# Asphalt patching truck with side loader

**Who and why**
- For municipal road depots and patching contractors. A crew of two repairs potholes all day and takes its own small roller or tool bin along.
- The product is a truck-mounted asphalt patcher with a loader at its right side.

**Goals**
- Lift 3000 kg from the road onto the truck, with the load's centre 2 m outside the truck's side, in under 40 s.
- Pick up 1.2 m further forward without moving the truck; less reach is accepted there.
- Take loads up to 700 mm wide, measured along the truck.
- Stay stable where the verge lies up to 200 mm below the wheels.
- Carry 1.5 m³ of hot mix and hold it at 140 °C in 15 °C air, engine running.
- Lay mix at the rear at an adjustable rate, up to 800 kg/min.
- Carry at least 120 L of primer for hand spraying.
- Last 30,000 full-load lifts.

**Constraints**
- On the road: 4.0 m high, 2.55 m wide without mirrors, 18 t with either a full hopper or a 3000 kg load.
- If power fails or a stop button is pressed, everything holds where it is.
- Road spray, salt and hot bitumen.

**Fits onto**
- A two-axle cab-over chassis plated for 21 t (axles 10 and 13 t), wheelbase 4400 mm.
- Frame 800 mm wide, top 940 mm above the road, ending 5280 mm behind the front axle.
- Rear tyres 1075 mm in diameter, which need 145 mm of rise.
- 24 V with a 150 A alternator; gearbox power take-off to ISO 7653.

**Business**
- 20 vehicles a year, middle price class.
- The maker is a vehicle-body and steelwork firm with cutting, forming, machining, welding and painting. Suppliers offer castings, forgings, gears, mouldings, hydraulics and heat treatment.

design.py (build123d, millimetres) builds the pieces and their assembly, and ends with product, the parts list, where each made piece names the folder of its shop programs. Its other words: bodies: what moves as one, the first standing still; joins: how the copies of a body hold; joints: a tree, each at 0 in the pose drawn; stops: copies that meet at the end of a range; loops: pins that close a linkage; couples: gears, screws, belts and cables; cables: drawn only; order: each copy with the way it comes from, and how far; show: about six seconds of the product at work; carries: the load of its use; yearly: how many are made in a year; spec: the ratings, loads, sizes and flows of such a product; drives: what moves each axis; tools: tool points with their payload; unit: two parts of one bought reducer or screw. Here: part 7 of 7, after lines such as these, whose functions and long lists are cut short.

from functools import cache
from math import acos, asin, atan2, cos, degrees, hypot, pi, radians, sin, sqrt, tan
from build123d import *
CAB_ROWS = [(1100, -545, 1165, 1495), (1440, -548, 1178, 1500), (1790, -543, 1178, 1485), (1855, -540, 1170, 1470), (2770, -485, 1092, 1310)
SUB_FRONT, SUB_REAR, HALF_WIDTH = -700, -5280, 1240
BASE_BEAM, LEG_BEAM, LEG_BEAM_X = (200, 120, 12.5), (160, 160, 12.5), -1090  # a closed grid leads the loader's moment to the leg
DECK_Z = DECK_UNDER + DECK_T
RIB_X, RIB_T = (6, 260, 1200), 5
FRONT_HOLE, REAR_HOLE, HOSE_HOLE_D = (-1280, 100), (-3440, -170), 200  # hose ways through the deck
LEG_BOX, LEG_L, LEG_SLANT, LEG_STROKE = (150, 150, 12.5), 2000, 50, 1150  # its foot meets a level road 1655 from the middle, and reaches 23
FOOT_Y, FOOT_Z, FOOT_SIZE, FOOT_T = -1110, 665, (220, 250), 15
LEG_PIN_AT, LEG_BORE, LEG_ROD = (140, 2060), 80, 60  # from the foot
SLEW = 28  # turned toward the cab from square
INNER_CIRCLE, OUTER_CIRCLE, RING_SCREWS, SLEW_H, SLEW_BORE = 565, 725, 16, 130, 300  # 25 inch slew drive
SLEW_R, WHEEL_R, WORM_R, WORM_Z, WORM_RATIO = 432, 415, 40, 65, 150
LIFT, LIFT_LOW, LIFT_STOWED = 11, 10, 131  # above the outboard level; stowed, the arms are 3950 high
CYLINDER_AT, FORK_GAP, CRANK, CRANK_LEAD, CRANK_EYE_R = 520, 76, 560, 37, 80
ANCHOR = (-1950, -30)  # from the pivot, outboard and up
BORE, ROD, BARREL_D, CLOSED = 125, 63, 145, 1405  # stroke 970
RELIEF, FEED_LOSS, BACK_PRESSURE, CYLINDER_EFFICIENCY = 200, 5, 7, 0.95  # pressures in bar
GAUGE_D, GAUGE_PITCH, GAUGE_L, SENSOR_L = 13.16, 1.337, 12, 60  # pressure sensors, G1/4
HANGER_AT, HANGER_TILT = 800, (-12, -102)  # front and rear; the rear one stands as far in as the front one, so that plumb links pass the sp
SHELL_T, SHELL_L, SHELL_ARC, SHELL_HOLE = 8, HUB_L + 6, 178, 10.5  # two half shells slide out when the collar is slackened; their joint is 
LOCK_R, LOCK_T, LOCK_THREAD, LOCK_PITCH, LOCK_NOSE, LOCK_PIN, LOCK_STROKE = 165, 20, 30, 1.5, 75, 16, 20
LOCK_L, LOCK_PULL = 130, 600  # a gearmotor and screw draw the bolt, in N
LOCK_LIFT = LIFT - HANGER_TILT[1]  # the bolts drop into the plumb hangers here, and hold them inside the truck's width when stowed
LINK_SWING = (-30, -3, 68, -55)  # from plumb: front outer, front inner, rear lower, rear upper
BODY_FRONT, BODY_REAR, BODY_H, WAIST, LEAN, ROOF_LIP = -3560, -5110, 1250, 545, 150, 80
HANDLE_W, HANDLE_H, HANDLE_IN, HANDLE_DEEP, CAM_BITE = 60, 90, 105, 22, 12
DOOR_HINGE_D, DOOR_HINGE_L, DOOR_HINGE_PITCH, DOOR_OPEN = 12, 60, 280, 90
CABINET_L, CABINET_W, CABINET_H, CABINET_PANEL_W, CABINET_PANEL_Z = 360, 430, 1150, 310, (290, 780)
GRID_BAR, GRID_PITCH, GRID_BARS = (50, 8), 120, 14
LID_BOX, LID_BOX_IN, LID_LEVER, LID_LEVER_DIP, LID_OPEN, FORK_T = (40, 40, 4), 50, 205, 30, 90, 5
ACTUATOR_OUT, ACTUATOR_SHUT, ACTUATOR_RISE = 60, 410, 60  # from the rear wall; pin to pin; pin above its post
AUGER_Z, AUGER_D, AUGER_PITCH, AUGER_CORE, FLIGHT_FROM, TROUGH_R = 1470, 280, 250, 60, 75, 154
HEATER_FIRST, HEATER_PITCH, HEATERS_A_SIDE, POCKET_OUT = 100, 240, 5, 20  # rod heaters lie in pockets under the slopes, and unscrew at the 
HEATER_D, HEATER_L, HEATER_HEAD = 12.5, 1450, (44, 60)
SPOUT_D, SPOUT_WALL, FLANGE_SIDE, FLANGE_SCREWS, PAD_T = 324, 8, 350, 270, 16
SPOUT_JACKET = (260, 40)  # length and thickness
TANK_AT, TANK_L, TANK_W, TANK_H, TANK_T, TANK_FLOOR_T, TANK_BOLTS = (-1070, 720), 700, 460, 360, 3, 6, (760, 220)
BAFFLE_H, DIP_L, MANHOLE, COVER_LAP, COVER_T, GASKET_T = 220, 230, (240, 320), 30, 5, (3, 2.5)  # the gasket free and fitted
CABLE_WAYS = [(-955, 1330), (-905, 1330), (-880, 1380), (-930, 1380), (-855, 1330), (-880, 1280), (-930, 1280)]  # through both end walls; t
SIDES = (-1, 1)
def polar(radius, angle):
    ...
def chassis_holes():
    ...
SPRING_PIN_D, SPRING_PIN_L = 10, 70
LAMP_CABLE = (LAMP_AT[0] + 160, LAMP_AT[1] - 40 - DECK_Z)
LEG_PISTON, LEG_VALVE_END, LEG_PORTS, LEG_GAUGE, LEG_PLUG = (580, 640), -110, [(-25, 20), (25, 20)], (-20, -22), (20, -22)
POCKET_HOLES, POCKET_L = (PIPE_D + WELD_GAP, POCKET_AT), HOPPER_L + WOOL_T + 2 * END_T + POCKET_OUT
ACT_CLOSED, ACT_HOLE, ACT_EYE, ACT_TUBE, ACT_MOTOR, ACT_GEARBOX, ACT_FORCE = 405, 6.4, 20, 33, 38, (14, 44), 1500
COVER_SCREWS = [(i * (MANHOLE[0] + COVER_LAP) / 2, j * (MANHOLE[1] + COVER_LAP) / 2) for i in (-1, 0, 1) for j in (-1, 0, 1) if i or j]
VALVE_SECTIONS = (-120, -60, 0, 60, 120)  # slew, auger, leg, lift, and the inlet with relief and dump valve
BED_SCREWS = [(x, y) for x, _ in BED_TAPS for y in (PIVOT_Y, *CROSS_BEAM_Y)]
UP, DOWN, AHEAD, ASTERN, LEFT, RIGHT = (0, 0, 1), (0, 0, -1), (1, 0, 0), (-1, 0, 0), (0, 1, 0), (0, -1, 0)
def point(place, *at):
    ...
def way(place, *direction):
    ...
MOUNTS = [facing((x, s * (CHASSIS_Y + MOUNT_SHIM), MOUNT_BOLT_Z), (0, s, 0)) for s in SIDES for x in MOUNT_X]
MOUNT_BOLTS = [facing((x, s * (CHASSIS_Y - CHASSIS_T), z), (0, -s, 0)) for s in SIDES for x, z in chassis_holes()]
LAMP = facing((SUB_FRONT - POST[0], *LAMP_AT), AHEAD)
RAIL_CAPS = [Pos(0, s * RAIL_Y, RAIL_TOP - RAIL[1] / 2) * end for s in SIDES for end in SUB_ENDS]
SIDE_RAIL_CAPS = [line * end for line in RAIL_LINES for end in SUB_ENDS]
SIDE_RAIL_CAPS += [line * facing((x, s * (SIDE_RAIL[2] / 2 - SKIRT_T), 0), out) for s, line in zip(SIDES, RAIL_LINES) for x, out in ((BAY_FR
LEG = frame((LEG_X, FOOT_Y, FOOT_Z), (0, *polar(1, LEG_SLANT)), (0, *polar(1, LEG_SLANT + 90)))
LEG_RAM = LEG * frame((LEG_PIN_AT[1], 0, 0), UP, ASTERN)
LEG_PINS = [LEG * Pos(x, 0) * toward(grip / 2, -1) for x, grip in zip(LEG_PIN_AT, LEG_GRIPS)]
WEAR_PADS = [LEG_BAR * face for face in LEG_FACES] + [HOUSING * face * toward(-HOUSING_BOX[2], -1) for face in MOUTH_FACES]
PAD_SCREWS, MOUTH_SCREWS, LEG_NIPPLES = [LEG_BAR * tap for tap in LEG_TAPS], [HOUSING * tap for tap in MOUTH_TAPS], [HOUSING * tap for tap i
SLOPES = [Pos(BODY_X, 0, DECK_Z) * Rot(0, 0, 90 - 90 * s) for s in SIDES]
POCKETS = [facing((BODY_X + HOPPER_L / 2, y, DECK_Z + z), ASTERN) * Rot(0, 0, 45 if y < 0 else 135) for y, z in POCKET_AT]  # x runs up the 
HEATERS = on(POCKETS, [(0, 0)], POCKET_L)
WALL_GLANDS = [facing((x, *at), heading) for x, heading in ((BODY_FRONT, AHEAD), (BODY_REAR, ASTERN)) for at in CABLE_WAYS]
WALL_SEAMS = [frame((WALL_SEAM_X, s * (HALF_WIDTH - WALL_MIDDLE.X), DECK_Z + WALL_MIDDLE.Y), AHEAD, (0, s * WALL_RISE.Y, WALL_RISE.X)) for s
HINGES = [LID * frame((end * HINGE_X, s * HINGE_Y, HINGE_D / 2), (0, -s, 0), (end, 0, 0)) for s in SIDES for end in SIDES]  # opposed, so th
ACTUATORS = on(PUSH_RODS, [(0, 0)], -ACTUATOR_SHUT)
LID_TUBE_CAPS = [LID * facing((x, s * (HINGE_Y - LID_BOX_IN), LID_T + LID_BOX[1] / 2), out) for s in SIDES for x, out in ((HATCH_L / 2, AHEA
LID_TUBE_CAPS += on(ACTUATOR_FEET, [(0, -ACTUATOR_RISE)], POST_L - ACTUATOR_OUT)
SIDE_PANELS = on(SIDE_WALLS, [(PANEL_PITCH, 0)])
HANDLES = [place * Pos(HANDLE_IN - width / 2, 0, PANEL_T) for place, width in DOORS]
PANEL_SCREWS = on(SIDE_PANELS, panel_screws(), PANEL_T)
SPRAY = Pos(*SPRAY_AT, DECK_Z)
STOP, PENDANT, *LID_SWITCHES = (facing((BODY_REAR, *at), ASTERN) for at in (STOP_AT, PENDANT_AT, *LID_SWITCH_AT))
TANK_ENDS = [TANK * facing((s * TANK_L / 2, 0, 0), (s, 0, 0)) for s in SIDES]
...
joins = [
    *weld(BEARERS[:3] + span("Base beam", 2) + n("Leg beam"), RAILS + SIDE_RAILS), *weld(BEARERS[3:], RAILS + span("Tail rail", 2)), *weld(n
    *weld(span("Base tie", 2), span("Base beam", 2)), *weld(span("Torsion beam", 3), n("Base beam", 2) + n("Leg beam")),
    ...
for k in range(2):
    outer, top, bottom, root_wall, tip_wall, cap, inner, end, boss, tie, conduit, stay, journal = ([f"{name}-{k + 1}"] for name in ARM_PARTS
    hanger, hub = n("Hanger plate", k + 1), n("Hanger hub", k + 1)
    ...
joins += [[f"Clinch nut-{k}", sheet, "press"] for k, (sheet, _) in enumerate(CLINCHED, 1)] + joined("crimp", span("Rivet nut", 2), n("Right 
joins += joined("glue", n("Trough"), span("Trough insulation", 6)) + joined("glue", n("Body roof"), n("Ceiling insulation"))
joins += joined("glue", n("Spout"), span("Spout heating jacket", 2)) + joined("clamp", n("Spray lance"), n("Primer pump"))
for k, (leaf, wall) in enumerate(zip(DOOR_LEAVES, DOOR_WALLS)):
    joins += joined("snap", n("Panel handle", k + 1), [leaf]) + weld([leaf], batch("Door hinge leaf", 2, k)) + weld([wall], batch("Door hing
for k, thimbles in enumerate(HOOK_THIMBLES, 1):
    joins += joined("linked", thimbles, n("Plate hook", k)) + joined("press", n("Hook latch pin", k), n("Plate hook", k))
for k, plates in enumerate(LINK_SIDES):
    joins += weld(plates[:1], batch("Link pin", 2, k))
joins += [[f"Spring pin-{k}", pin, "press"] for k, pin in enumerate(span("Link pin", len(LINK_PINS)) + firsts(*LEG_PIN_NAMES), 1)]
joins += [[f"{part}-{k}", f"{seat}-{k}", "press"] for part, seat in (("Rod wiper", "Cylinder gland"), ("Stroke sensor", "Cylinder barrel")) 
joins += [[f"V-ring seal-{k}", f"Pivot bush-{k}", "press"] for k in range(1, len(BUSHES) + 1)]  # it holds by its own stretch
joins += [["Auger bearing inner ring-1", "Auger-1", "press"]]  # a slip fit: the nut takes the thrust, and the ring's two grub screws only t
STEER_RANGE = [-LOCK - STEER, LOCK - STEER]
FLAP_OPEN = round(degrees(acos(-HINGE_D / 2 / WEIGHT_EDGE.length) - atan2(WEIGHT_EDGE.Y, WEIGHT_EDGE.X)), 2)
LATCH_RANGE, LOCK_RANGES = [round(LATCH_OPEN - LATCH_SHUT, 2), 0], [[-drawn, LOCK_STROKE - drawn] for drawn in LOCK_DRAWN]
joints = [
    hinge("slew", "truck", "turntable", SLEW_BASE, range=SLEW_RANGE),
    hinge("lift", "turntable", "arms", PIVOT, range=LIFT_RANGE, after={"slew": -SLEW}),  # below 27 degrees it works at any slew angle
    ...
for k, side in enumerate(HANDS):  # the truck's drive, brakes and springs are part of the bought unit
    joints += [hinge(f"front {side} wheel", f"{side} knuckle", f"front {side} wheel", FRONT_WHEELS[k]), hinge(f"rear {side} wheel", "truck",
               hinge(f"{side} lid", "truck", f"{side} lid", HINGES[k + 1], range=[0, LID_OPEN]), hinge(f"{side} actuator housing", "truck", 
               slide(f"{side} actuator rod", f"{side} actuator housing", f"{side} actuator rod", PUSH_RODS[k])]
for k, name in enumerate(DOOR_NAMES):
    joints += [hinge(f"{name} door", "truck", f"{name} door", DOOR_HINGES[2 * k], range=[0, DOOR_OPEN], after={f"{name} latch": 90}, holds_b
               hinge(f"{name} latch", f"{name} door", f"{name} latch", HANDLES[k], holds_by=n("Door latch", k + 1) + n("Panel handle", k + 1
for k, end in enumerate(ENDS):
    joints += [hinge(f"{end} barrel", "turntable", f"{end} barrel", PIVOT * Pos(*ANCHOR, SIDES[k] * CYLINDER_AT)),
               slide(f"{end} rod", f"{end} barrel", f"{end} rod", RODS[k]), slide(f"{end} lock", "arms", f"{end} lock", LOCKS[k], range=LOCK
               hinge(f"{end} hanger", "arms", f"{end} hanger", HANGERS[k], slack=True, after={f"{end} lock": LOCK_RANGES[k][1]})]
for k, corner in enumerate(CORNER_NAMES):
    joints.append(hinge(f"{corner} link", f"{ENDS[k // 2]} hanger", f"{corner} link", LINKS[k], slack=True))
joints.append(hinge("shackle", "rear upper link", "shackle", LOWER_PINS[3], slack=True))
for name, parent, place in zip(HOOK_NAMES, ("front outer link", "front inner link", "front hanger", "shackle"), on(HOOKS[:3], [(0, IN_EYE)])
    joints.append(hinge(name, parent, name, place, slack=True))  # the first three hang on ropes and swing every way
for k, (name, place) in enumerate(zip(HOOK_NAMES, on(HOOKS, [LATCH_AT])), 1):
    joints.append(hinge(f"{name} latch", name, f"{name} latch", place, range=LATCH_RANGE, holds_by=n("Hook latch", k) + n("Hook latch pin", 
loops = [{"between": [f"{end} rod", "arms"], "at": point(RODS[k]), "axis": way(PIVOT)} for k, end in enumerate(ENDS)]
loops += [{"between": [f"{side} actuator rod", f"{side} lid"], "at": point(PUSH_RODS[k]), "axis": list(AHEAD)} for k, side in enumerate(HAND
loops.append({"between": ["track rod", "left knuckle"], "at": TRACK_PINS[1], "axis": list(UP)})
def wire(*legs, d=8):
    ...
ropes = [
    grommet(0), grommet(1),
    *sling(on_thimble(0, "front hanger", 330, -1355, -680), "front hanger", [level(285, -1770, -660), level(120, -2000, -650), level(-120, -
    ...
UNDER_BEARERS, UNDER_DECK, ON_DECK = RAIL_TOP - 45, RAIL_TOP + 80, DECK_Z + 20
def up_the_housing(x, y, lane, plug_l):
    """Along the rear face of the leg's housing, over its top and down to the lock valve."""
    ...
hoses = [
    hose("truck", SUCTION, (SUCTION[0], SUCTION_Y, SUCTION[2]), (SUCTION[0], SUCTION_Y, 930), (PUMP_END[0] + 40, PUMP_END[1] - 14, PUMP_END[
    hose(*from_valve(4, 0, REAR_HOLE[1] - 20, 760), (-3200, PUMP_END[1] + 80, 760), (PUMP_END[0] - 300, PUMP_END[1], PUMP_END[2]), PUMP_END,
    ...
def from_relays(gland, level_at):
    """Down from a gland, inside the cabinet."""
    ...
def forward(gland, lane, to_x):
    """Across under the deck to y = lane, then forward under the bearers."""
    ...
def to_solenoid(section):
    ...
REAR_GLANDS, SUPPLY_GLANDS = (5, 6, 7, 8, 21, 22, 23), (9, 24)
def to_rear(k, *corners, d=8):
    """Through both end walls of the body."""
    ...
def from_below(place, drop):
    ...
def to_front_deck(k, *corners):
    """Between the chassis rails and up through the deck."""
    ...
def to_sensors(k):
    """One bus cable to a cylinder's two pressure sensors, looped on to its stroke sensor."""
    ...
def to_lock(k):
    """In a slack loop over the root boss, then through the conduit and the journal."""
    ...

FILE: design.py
def to_heaters():
    """Outside the rear wall: a circuit up each slope from head to head, and a third through the two lowest heaters and the spout's jackets."""
    reach, height = HEATER_HEAD[0] / 2 + 12, HEATER_HEAD[1] / 2
    x, left_low = BODY_REAR - POCKET_OUT - height, HEATERS_A_SIDE

    def gland(k, end, out=0):
        return point(HEATERS[k], end * (reach + out), 0, height)

    def feed(k, heater, end, z):
        bend = gland(heater, end, 25)
        y = gland(heater, end, 90)[1] if end > 0 else bend[1]
        return to_rear(k, (BODY_REAR - 80, CABLE_WAYS[k][0] + 150, z), (BODY_REAR - 80, y * (1 - 0.15 * end), z), (x, y, bend[2] - 50), bend, gland(heater, end), d=10)

    links = [wire("truck", gland(k, 1), gland(k + 1, -1), d=10) for low in (0, left_low) for k in range(low + 1, low + HEATERS_A_SIDE - 1)]
    jackets = [wire("truck", gland(low, -1), gland(low, -1, 12)) for low in (0, left_low)]
    over_spout = [(x, y, AUGER_Z + z) for y, z in (polar(JACKET_R, 160), *[polar(JACKET_R + 30, angle) for angle in range(150, 0, -30)], polar(JACKET_R, 20))]
    return [feed(4, 1, -1, CABLE_WAYS[4][1]), feed(5, 0, 1, CABLE_WAYS[5][1]), feed(6, left_low + 1, -1, ON_DECK), *links, *jackets, wire("truck", *over_spout)]


# Supply: the truck's 24 V batteries through its 150 A body fuse in the battery box, two 35 mm2 cables; 110 A at most. The heaters are on only while the engine runs.
# Fuses in the relay box: three heater circuits 40 A (33, 33 and 25 A, 2 x 6 mm2, each heater with its thermostat), primer pump 7.5 A (5 A), controls 15 A (12 A).
# Heat: ten rods and two jackets give 2.2 kW; the lagged tub loses about 12 W/K, 1.6 kW at 150 C in air of 15 C.
# Both emergency stops are in series with the stop relay, which feeds all coils and motors: the dump valve opens and the spools centre, so the holding valves, the lock valve and the worm hold.
# Pendant buttons -> controller -> spool coils (slew, auger, leg, lift, 1.25 A each) and dump valve, one cable to each valve section;
# lid actuators (1.5 A each, reversing relays), hanger locks (1 A each), primer pump, heater relays, work lamp (1.1 A), warning lamp in the cab.
# Inputs: a stroke sensor and two pressure sensors on each lift cylinder, the leg's stroke and pressure sensors, tilt sensor, slew encoder, the switches in the locks and at the lids, oil level, filter.
# The leg is set when it holds 20 bar with 20 or more of its stroke to spare; at the stroke's end it reads not set, whatever the pressure. Until it is right in, the cab's lamp is lit.
# The arms take up a load only while the leg is set and the truck leans under 3 degrees, and the leg is drawn in only while they are empty.
# The limiter works the load out from stroke and pressures: over 1.1 x 3000 kg it allows only setting down again.
# It meters the lift to 5.7 degrees a second, and over the last 10 degrees and where the load lands to 1, from which the 1 s ramp stops within half a degree.
# It slews only below 27 degrees, and lifts beyond that only while the encoder reads square. The locks are drawn only while the hangers are plumb, and stay drawn under load.
# Released, the bolts ride on the hangers and spring into their holes as the arms creep through 113 degrees.
# A lid's switch stops its actuator as the lid lands, short of the actuator's own end switch. The auger runs only while both lid switches read shut.
# Front and rear axle loads with crew, oil and primer: 7.7 and 6.9 t; with 3 t on the bed 9.2 and 8.4 t; with the hopper full as well 9.3 and 11.3 t.
# The pendant's spiral lead is drawn straight
ENCODER, LAMP_END, LEVEL_PLUG, BEHIND_TANK = point(WORM, 0, 0, 335), point(LAMP, 0, -66, 50), point(LEVEL_SWITCH, 16, 0, 35), TANK_AT[0] - TANK_W / 2 - 22
ACTUATOR_LEADS = [[point(a, -ACT_MOTOR, 0, z) for z in (-150, 3)] for a in ACTUATORS]
JACKET_R, PUMP_LEAD = SPOUT_D / 2 + SPOUT_JACKET[1], point(SPRAY, 0, -190, 55)
SWITCH_LEADS = [from_below(switch, 35) for switch in LID_SWITCHES]

wires = [
    *[wire(*forward(gland, lane, -1700), (-1700, lane, 850), d=12) for gland, lane in zip(SUPPLY_GLANDS, (700, 720))],
    *[to_solenoid(section) for section in range(len(VALVE_SECTIONS))],
    to_rear(0, *from_below(STOP, 55)), to_rear(1, *from_below(PENDANT, 125)),
    to_rear(2, (BODY_REAR - ACTUATOR_OUT, ACTUATOR_LEADS[0][0][1], CABLE_WAYS[2][1]), *ACTUATOR_LEADS[0]), wire("truck", *ACTUATOR_LEADS[0][::-1], *ACTUATOR_LEADS[1]),
    *to_heaters(),
    to_rear(3, (BODY_REAR - 25, CABLE_WAYS[3][0], 1500), (BODY_REAR - 25, -1000, 2100), (BODY_REAR - 25, -1000, SWITCH_LEADS[0][0][2]), *SWITCH_LEADS[0]),
    wire("truck", *SWITCH_LEADS[0][::-1], *SWITCH_LEADS[1], d=6),
    wire(*from_relays(10, UNDER_DECK), (REAR_HOLE[0] + 50, REAR_HOLE[1] + 30, UNDER_DECK), (REAR_HOLE[0] + 50, REAR_HOLE[1] + 30, ON_DECK + 20), point(SPRAY, 0, -400, 55), PUMP_LEAD),
    *to_sensors(0), *to_sensors(1), to_lock(0), to_lock(1),
    to_front_deck(0, (ENCODER[0] + 300, ENCODER[1], ON_DECK), (ENCODER[0] + 80, *ENCODER[1:]), ENCODER),
    to_front_deck(1, (BEHIND_TANK + 30, 250, LEVEL_PLUG[2]), (BEHIND_TANK, 350, LEVEL_PLUG[2]), (BEHIND_TANK, *LEVEL_PLUG[1:]), LEVEL_PLUG),
    to_front_deck(2, (BEHIND_TANK + 40, 250, point(FILTER, 0, 0, 35)[2]), point(FILTER, 0, 210, 35), point(FILTER, 0, 45, 35)),
    to_front_deck(3, *up_the_housing(*LEG_GAUGE, -60, SENSOR_L)),
    wire("truck", *[point(LEG_RAM, *at, LEG_VALVE_END - up) for at, up in ((LEG_GAUGE, SENSOR_L), (LEG_GAUGE, 100), (LEG_PLUG, 100), (LEG_PLUG, 25))], d=6),
    to_front_deck(4, (LEG_BEAM_X, -250, ON_DECK), (LEG_BEAM_X, LAMP_CABLE[0], ON_DECK), (SUB_FRONT - 130, LAMP_CABLE[0], ON_DECK), (SUB_FRONT - 130, LAMP_CABLE[0], LAMP_CABLE[1] + DECK_Z),
                  (LAMP_END[0], LAMP_CABLE[0], LAMP_CABLE[1] + DECK_Z), point(LAMP, 58, -53, 50)),
    wire(*forward(20, -300, SUB_FRONT + 80), (SUB_FRONT + 80, -300, 1600), (CAB_ROWS[1][1] + 2, -300, 1600)),
]


# ---------------------------------------------------------------- order of assembly
def put(names, heading=UP, travel=400):
    return {"put": names, "from": [round(v, 6) for v in Vector(heading)], "travel": travel}


def led(names, *moves):
    return {"put": names, "path": [[round(v, 3) for v in Vector(move)] for move in moves]}


def each(name, places, travel, first=1, heading=UP):
    """One step for each way that the copies come from."""
    ways = {}
    for k, place in enumerate(places):
        ways.setdefault(tuple(round(v, 5) + 0 for v in way(place, *heading)), []).append(f"{name}-{first + k}")
    return [put(names, direction, travel) for direction, names in ways.items()]


def built(name, steps, *arrival):
    return [{"group": name, "steps": steps}, put([f"@{name}"], *arrival)]


def with_nuts(sheet, *arrival):
    """A sheet whose clinch nuts are pressed in before it is welded."""
    seats = [(f"Clinch nut-{k}", place) for k, (name, place) in enumerate(CLINCHED, 1) if name == sheet]
    return built(sheet.lower().replace("-", " "), [{"put": [sheet]}, *[put([nut], way(place), 20) for nut, place in seats]], *arrival)


OUTWARD = (RIGHT, LEFT)
lids = []
for k, side in enumerate(HANDS):
    lids += built(f"{side} lid", [{"put": n("Hopper lid", k + 1)}, put(n("Lid shaft", k + 1), UP, 100), put(batch("Lid lever", 2, k), ASTERN, 100),
                                  *each("Lid tube cap", LID_TUBE_CAPS[2 * k:2 * k + 2], 20, 2 * k + 1), put(n("Lid insulation", k + 1), DOWN, 100)], UP, 1100)
leg = [{"put": n("Stabiliser leg")}, put(n("Leg foot"), DOWN, 100), *each("Wear pad", WEAR_PADS[:4], 30), *each("Pad screw, thread lock", PAD_SCREWS, 40),
       put(firsts("Leg cylinder barrel", "Leg cylinder rod", "Leg stroke sensor"), way(LEG, *AHEAD), LEG_L), put(n("Pressure sensor", 5), way(SENSORS[4]), 60)]
mouth_pads = [{**put(span("Wear pad", 8, 5), way(LEG_RAM), 120), "aside": dict.fromkeys(bodies["leg"] + bodies["lower leg pin"], way(LEG_RAM, 0, 0, 200))},  # with the leg run out a little
              *each("Mouth screw, thread lock", MOUTH_SCREWS, 30), *each("Grease nipple", LEG_NIPPLES, 25, 5)]
leg_pins = [[put(n(name), way(pin, *DOWN), 250), put(n("Leg washer", k), way(pin), 40), put(n("Spring pin", len(LINK_PINS) + k), way(pin, *LEFT), SPRING_PIN_L)]
            for k, (name, pin) in enumerate(zip(LEG_PIN_NAMES, LEG_PINS), 1)]
superstructure = [
    {"put": RAILS}, put(BEARERS[1:] + span("Base beam", 2) + n("Leg beam")), put(span("Hopper bearer", 2) + span("Short bearer", 2) + span("Base tie", 2) + span("Torsion beam", 3)),
    put(span("Short bearer cap", 2), AHEAD, 20),
    *[put([name], AHEAD) for name in ("Leg plate-1", "Leg housing-1", "Leg plate-2", BEARERS[0])], put(n("Mouth collar"), way(LEG_RAM), 100),
    *[put(names, side) for k, side in enumerate(OUTWARD) for names in (SIDE_RAILS[k:k + 1] + n("Tail rail", k + 1), n("Wheel skirt", k + 1))],
    put(n("Front deck"), way(LEG, *AHEAD), 1700), *[put([name]) for name in firsts("Slew base plate", "Middle deck", "Rear deck", "Body floor")], *each("Mounting plate", MOUNTS, 400, heading=(0, -1, 0)),
    put(span("Side beam", 2)), *[put(batch("Side beam rib", len(RIB_X), k), side) for k, side in enumerate(OUTWARD)], put(span("Sill", 2)),
    *each("Subframe rail cap", RAIL_CAPS, 20), *each("Side rail cap", SIDE_RAIL_CAPS, 20), put(n("Sill cap"), ASTERN, 20),
    put(span("Bulkhead post", 2)), put(n("Bulkhead middle rail"), AHEAD), put(span("Bulkhead shoulder", 2), AHEAD), put(n("Bulkhead top rail"), AHEAD), *with_nuts("Bulkhead sheet-1", UP, 1500),
    put(HOPPER_ENDS[:1] + span("Hopper cradle", 2) + n("Hopper keel"), UP, 1500), put(n("Trough"), UP, 1500), put(span("Hopper slope", 2), UP, 1500), put(HOPPER_ENDS[1:], ASTERN), put(n("Spout"), ASTERN),
    put(span("Grid bar", GRID_BARS)), put(n("Shaft sleeve"), AHEAD), put(span("Heater pocket", len(POCKETS)), ASTERN, POCKET_L),
    *[led(batch("Slope insulation", 3, k), way(SLOPES[k], 0, 40, -40), Vector(side) * 1200) for k, side in enumerate(OUTWARD)],
    *[put(batch("Trough insulation", 3, k), side, 1300) for k, side in enumerate(OUTWARD)],
    *[put(n(name, k + 1), side) for k, side in enumerate(OUTWARD) for name in ("Locker liner", "Locker end")],
    put(n("Front end insulation"), AHEAD), put(n("Front wall"), UP, 1500), put(n("Rear end insulation"), ASTERN, 500), *with_nuts("Rear wall-1", ASTERN, 500),
    *[step for k, side in enumerate(OUTWARD) for step in with_nuts(f"Lower side wall-{k + 1}", side)], *[put(n("Upper side wall", k + 1), side) for k, side in enumerate(OUTWARD)],
    put(n("Ceiling insulation")), put(n("Body roof")), put(n("Headboard")), put(span("Headboard gusset", 2), ASTERN, 1600), put(firsts("Motor pad", "Valve pad", "Primer tank stay", "Headboard post", "Grab handle"), AHEAD),
    put(span("Actuator post", 2), ASTERN), put(span("Actuator lug", 4) + n("Lid tube cap", 5, 6), ASTERN), *lids, *[put(n("Lid hinge pin", k + 1) + n("Lid hinge barrel", k + 1), UP, 1100) for k in range(len(HINGES))],
    put(n("Chute half"), ASTERN), put(n("Chute half", 2), ASTERN), put(n("Chute top"), ASTERN), put(n("Chute flange"), ASTERN),
    *[put(n("Flap hinge pin", k) + n("Flap hinge barrel", k), DOWN, 100) for k in (1, 2)], *built("chute flap", [{"put": n("Chute flap")}, put(n("Flap weight"), UP, 100)], DOWN, 100),
    *with_nuts("Side cabinet-1", RIGHT, 500), put(n("Cabinet back"), RIGHT), put(n("Cabinet top"), RIGHT, 500), put(span("Cabinet rib", 2), AHEAD, 100), *each("Wall seam strip", WALL_SEAMS, 100),
]
oil_tank = [
    {"put": n("Oil tank floor")}, put(n("Oil tank baffle")), *with_nuts("Oil tank shell-1", UP, 600), *[put([end], way(place), 100) for end, place in zip(TANK_END_PLATES, TANK_ENDS)],
    *each("Port boss", PORTS, 50), put(n("Suction socket"), way(SOCKET), 50),  # the ports are tapped and the tank is flushed through its opening
    *[put(n(name), way(port), DIP_L + 30) for name, port in zip((*PORT_FITTINGS, "Shut-off valve"), (*PORTS, SOCKET))],
    put(n("Cover gasket")), put(n("Oil tank cover")), put(span("Cover screw, thread lock", len(COVER_SCREWS))),
]
turntable = [
    {"put": n("Turntable plate")}, put(n("Pivot beam")), put(span("Girder", 2)), put(span("Cross beam", 2)), put(span("Pivot cheek", 4), UP, 500), put(span("Lashing eye", 2)),
    put(span("Girder sole", 2), DOWN, 100), put(span("Girder cover plate", 2)), put(span("Anchor lug", 4)), *each("Beam cap", BEAM_CAPS, 20), put(span("Rest buffer", 2)),
]
load_bed = [{"put": n("Load bed")}, put(span("Bed guard", 2)), put(n("Bed stop"), UP, 500)]
doors = []
for k, (name, handle) in enumerate(zip(DOOR_NAMES, HANDLES)):
    out, hinges = Vector(way(handle)), [n("Door hinge", j) + n("Door hinge leaf", j) for j in (2 * k + 1, 2 * k + 2)]
    steps = [{"put": [DOOR_LEAVES[k]]}, *[put(parts, out, 50) for parts in hinges], put(n("Panel handle", k + 1) + n("Door latch", k + 1), out, 50), put(n("Latch cam", k + 1), -out, 50)]
    doors += [{"group": f"{name} door", "steps": steps}, led([f"@{name} door"], (CAM_BITE + 3, 0, 0), out * 100)]


def arm_steps(k):
    """Built up on the inner web, which is welded to the boss from inside while the box is open."""
    outer, top, bottom, root_wall, tip_wall, cap, inner, end, boss, tie, conduit, stay, _ = ([f"{name}-{k + 1}"] for name in ARM_PARTS)
    outward, tipward, along = way(ARM[k], 0, 0, SIDES[k]), way(ARM[k], *AHEAD), AXIS * -SIDES[k]
    return [{"put": inner}, put(boss, along, 500), put(conduit, outward, 150), *[put(part, tipward, 2100) for part in (root_wall, tip_wall, stay)], *[put(part, outward, 200) for part in (top, bottom, cap)],
            put(outer, -along, 150), put(end, tipward, 100), put(n("Root doubler", 2 * k + 1), along, 300), put(n("Root doubler", 2 * k + 2), -along, 150),
            put(n("Crank plate", 2 * k + 2), along, 300), put(n("Crank plate", 2 * k + 1), along, 200), put(tie, way(CRANKS, 0, 1, 0), 100)]


def journal_steps(k):
    inward = AXIS * -SIDES[k]
    hanger = [{"put": n("Hanger plate", k + 1)}, put(n("Hanger hub", k + 1), inward, 150), *[put(n("Hanger lug", 4 * k + j, 4 * k + j + 2), AXIS * s, 60) for j, s in zip((1, 2), SIDES)]]
    return [{"put": n("Journal", k + 1)}, put(n("Collar", k + 1), inward, 500), *built(f"{ENDS[k]} hanger", hanger, inward, 500), put(n("Thrust collar", k + 1), inward, 500)]


swing_frame = [{"put": n("Cross tube")}]
for k, end in enumerate(ENDS):
    swing_frame += built(f"{end} journal", journal_steps(k), AXIS * SIDES[k], 100)
for k, end in enumerate(ENDS):
    swing_frame += built(f"{end} arm", arm_steps(k), AXIS * SIDES[k], 800)
# the frame is bored in line and painted before its bushes, shells and seals go in
swing_frame += [*each("Pivot bush", BUSHES, 100, heading=DOWN), *each("V-ring seal", BUSHES, 30, heading=DOWN), put(span("Grease nipple", 2), way(ARMS, -1, 0, 0), 100)]
for k, screw in enumerate(SHELL_SCREWS):
    outward = AXIS * SIDES[k // 2]
    swing_frame.append({**led(n("Hanger shell", k + 1), outward * (SHELL_L + 4), way(screw, 0, 0, 300)), "aside": {f"Collar-{k // 2 + 1}": [round(v, 3) for v in outward * (SHELL_L + 14)]}})
swing_frame += [*each("Shell screw, thread lock", SHELL_SCREWS, 25), *each("Grease nipple", HUB_NIPPLES, 25, 3), *each("Set screw, thread lock", SET_SCREWS, 60),
                *[put(n("Hanger lock", k + 1) + n("Hanger lock bolt", k + 1), way(lock), 100) for k, lock in enumerate(LOCKS)], *each("Cable gland", ARM_GLANDS + JOURNAL_GLANDS, 30, len(WALL_GLANDS) + 1),
                *each("Round plate", ROUND_PLATES, 50), *each("Round plate screw, thread lock", ROUND_PLATE_SCREWS, 40)]  # once the locks' leads are in

rigging = [{"group": name, "steps": [{"put": n("Plate hook", k)}, led(n("Hook latch", k), way(hook, 4, 40, 0), way(hook, 100, 0, 0)), put(n("Hook latch pin", k), way(hook), 40)]}
           for k, (name, hook) in enumerate(zip(HOOK_NAMES, HOOKS), 1)]
rigging[3]["steps"] += [put(n("Shackle bow"), way(SHACKLE, 0, 1, 0), 100), put(n("Shackle bolt"), way(SHACKLE), 160), put(n("Shackle nut"), way(SHACKLE, *DOWN), 50),
                        put(n("Shackle split pin"), way(SHACKLE, 0, 1, 0), 60)]
for k in range(len(LINKS)):
    head = AXIS * SIDES[k // 2]
    rigging += [*built(f"{CORNER_NAMES[k]} link", [{"put": LINK_SIDES[k][:1]}, put(batch("Link pin", 2, k), head, 130)], head, 100),
                put(SPOOLS[k:k + 1], -head, 150), *[put(["@rear hook"], -head, 150)] * (k == 3), put(LINK_SIDES[k][1:], -head, 150), put(batch("Link washer", 2, k), -head, 60),
                *each("Spring pin", LINK_PINS[2 * k:2 * k + 2], 100, 2 * k + 1, (0, 1, 0))]

cylinders = []
for k, end in enumerate(ENDS):
    up = way(BARRELS[k], 0, 1, 0)
    cylinders += built(f"{end} cylinder", [{"put": barrel_parts(k) + rod_parts(k) + n("Eye bearing ball", k + 1, k + 3)}, put(n("Holding valve", k + 1), up, 100), put(batch("Holding valve screw", 4, k), up, 120),
                                           put(batch("Pressure sensor", 2, k), way(BARRELS[k]), 60), *[put(n("Grease nipple", j + 7), way(EYE_NIPPLES[j]), 25) for j in (k, k + 2)]], UP, 600)

order = [
    {"put": [c for name in TRUCK for c in span(name, TRUCK_COUNTS.get(name, 1))]},
    led(n("Pump"), (-50, 0, 0), (0, 0, 700)), put(batch("Flange screw", 4, 0), ASTERN, 350),
    *built("superstructure", superstructure + built("leg", leg + leg_pins[0], way(LEG_RAM), 2150) + leg_pins[1] + mouth_pads, UP, 3200), put(span("Mounting shim", len(MOUNTS)), DOWN, 300),
    put(span("Deck edge strip", 3), UP, 50), put(n("Lamp grommet"), ASTERN, 300), put(firsts("Stay edge strip", "Post plug"), UP, 50),
    led(batch("Cable gland", len(CABLE_WAYS), 0), (CABINET_L / 2, 0, 0), (0, 0, 185), (0, -600, 0)), put(batch("Cable gland", len(CABLE_WAYS), 1), ASTERN, 50),
    *[led(batch("Mounting bolt", len(chassis_holes()), k), Vector(side) * -125, (0, 0, -700)) for k, side in enumerate(OUTWARD)], *each("Mounting nut", MOUNT_BOLTS, 60, heading=DOWN),
    put(firsts("Auger drive adapter", "Shaft packing"), AHEAD, 200), put(span("Adapter screw", 4), AHEAD, 100), put(firsts("Auger motor", "Auger motor shaft"), AHEAD, 200), put(span("Motor screw", 4), AHEAD, 250),
    put(n("Auger"), ASTERN, 2300), put(n("Bearing plate"), ASTERN, 150), put(batch("Flange screw", 4, 2), ASTERN, 100), put(firsts("Tail seal plate", "Tail packing"), ASTERN, 100),
    put(firsts("Auger bearing housing", "Auger bearing outer ring", "Auger bearing inner ring"), ASTERN, 100), put(span("Bearing screw", 4), ASTERN, 100),
    put(n("Auger tab washer"), ASTERN, 40), put(n("Auger nut"), ASTERN, 40),
    *[put(n("Spout heating jacket", k + 1), side) for k, side in enumerate(OUTWARD)],
    *[put(n("Lid actuator housing", k + 1) + n("Lid actuator rod", k + 1), way(place, *AHEAD), 200) for k, place in enumerate(ACTUATORS)], put(span("Actuator pin", 4), ASTERN, 60),
    put(span("Rivet nut", 2), RIGHT, 100), put(n("Stowage bracket"), RIGHT, 100), put(n("Bracket cap"), RIGHT, 100), put(span("Bracket screw, thread lock", 2), RIGHT, 100),
    put(span("Rod heater", len(HEATERS)), ASTERN, HEATER_L + 50), put(span("Lid switch", 2), ASTERN, 100), put(span("Fitting screw, nylon patch", 14, 11), ASTERN, 100),
    put(firsts("Relay box", "Relay box lid"), RIGHT, 500), put(span("Fitting screw, nylon patch", 10, 7), RIGHT, 500),
    put(firsts("Emergency stop box", "Emergency stop button"), ASTERN), put(firsts("Pendant", "Pendant stop button"), ASTERN), put(span("Fitting screw, nylon patch", 4), ASTERN, 200),
    led(n("Work lamp"), (20, 0, 0), (70, 0, 0), (0, -500, 0)), put(n("Fitting screw, nylon patch", 5, 6), AHEAD, 120),
    *each("Side panel", SIDE_PANELS, 100), *each("Panel screw, thread lock", PANEL_SCREWS, 50), *doors,
    {"group": "oil tank", "steps": oil_tank}, led(["@oil tank"], (0, 0, 400), (0, 1100, 0)), put(n("Primer tank"), UP, 2300), put(firsts("Primer pump", "Spray lance")), put(span("Tank bolt", 4) + n("Tank bolt", 9, 10), UP, 1500),
    led(n("Tank bolt", 5, 6), (0, 0, 100), (0, 400, 0)), led(n("Tank bolt", 7, 8), (0, 0, 100), (0, -400, 0)), led(span("Tank nut", 10), (0, 0, -130), (0, 1200, 0)),
    put([f"{name}-1" for name in SLEW_DRIVE], UP, 1500), put(span("Inner ring screw", RING_SCREWS)),
    {"group": "turntable", "steps": turntable}, led(["@turntable"], (0, 0, 900), OUTBOARD * 2600), put(span("Outer ring screw", RING_SCREWS)),
    *built("swing frame", swing_frame, UP, 2200), put(span("Pivot shim", 4)), *each("Pivot pin", PIVOT_PINS, 480, heading=DOWN),
    *cylinders, put(span("Eye spacer", 8), UP, 300), *each("Cylinder pin", CYLINDER_PINS, 200),
    *[led(n("Keeper plate", k + 1), way(keeper, 0, -12, 0), way(keeper, 0, 0, 100)) for k, keeper in enumerate(KEEPERS)], *each("Keeper screw, thread lock", [keeper for keeper in KEEPERS for _ in SIDES], 80),
    *built("load bed", load_bed, UP, 1200), put(span("Bed screw, thread lock", len(BED_SCREWS))), led(n("Valve bank"), (40, 0, 0), (0, 0, 1600)), put(batch("Flange screw", 4, 1), AHEAD, 250),
    *rigging, *[put([f"@{name}"], DOWN, 200) for name in HOOK_NAMES[:3]], {"put": span("Eye thimble", 5), "in_place": "opened"},
]


def swing(slew, lift, seconds, locked=False, **others):
    """The arms slewed from square and raised above the level; the rigging hangs plumb, but for the rear hanger while it is locked."""
    tilts = (0, lift - LOCK_LIFT if locked else 0)
    hangers = {f"{end} hanger": tilt - drawn + LIFT - lift for end, tilt, drawn in zip(ENDS, tilts, HANGER_TILT)}
    links = {f"{corner} link": HANGER_TILT[k // 2] - tilts[k // 2] - LINK_SWING[k] for k, corner in enumerate(CORNER_NAMES)}
    links["rear upper link"] = min(links["rear upper link"], 0)  # it lies over the locked hanger's edge
    return {"move": {"slew": slew - SLEW, "lift": lift - LIFT, **hangers, **links, **others}, "seconds": seconds}


def lids_at(angle):
    return {f"{side} lid": angle for side in HANDS}


PAYLOAD = 3000  # kg; at full reach it and the arms ask 96 kN m
PULL = CYLINDER_EFFICIENCY * pi / 40 * ((RELIEF - FEED_LOSS) * (BORE ** 2 - ROD ** 2) - BACK_PRESSURE * BORE ** 2)  # N from each cylinder
LOW_CRANK = Vector(polar(CRANK, LIFT_LOW + CRANK_LEAD))
LIFT_TORQUE = round(2 * PULL * LOW_CRANK.cross((LOW_CRANK - Vector(ANCHOR)).normalized()).length / 1000, -3)  # N m at full reach
LEG_PUSH = round(CYLINDER_EFFICIENCY * pi / 40 * ((RELIEF - FEED_LOSS) * LEG_BORE ** 2 - BACK_PRESSURE * (LEG_BORE ** 2 - LEG_ROD ** 2)), -3)  # N
LID_TORQUE = round(ACT_FORCE * LID_LEVER * cos(radians(LID_OPEN / 2)) / 1000)  # N m at either end
product = {
    "name": "Truck-mounted asphalt patcher with slewing twin-arm loader",
    "yearly": 20,
    "pieces": pieces,
    "bodies": bodies,

    "joins": joins,
    "joints": joints,
    "loops": loops,
    "couples": [{"follows": "slew worm", "drive": "slew", "ratio": WORM_RATIO, "between": firsts("Slew worm", "Slew ring"), "unit": True}],
    "stops": [{"joint": "steer", "at": at, "between": firsts("Right knuckle", "Front axle")} for at in STEER_RANGE]
    + [{"joint": f"{side} lid", "at": 0, "between": n("Hopper lid", k + 1) + n("Body roof")} for k, side in enumerate(HANDS)]
    + [{"joint": "leg", "at": at, "between": firsts("Leg cylinder rod", "Leg cylinder barrel")} for at in (0, LEG_STROKE)]
    + [{"joint": "chute flap", "at": at, "between": n(name) + n("Chute half", 2)} for at, name in ((0, "Chute flap"), (FLAP_OPEN, "Flap weight"))]
    + [{"joint": f"{end} lock", "at": at, "between": n("Hanger lock bolt", k + 1) + n("Hanger lock", k + 1)} for k, end in enumerate(ENDS) for at in LOCK_RANGES[k]]
    + [{"joint": f"{name} door", "at": 0, "between": [DOOR_LEAVES[k], DOOR_WALLS[k]]} for k, name in enumerate(DOOR_NAMES)]
    + [{"joint": f"{name} door", "at": DOOR_OPEN, "between": n("Door hinge leaf", 2 * k + 1) + n("Door hinge", 2 * k + 1)} for k, name in enumerate(DOOR_NAMES)]
    + [{"joint": f"{name} latch", "at": at, "between": n("Hook latch", k + 1) + n("Plate hook", k + 1)} for k, name in enumerate(HOOK_NAMES) for at in LATCH_RANGE],
    "drives": [
        {"joint": "slew", "by": firsts("Slew motor", "Slew worm"), "rated": 18000, "peak": 24000, "speed": 4, "brake": True},  # the worm locks itself
        {"joint": "lift", "by": firsts("Cylinder barrel", "Cylinder rod"), "rated": LIFT_TORQUE, "peak": LIFT_TORQUE, "speed": 5.7, "brake": True},  # both cylinders, up to the relief valve; the holding valves are the brake
        {"joint": "auger", "by": firsts("Auger motor", "Auger motor shaft"), "rated": 840, "peak": 980, "speed": 300},
        {"joint": "leg", "by": firsts("Leg cylinder barrel", "Leg cylinder rod"), "rated": LEG_PUSH, "peak": LEG_PUSH, "speed": 66, "brake": True},  # its lock valve holds
        *[{"joint": f"{side} lid", "by": n("Lid actuator housing", k) + n("Lid actuator rod", k), "rated": LID_TORQUE, "peak": LID_TORQUE, "speed": 1.8, "brake": True} for k, side in enumerate(HANDS, 1)],
        *[{"joint": f"{end} lock", "by": n("Hanger lock", k) + n("Hanger lock bolt", k), "rated": LOCK_PULL, "peak": LOCK_PULL, "speed": 8} for k, end in enumerate(ENDS, 1)],
    ],
    "tools": [{"on": "Cross tube-1", "at": point(TUBE), "payload_kg": PAYLOAD}],
    "carries": [{"on": ["Cross tube-1"], "newtons": round(PAYLOAD * 9.81)}],  # through slings, links and both hangers
    "cables": ropes + hoses + wires,
    "order": order,
    "show": [{"move": {"leg": round((FOOT_Z - FOOT_T) / sin(radians(LEG_SLANT)) - 0.5)}, "seconds": 0.8}, swing(0, 25, 1, locked=True), swing(0, LOCK_LIFT, 1.6, locked=True, **lids_at(LID_OPEN)),
             {"move": {"rear lock": LOCK_STROKE}, "seconds": 0.3}, swing(0, 25, 1.6, **lids_at(0)), swing(SLEW, 16, 1.3, auger=720, **{"chute flap": 70})],
    "spec": {"grams": 14000000, "volts": 24,
             "hot": dict.fromkeys(span("Rod heater", len(HEATERS)) + span("Spout heating jacket", 2), 160)},
}
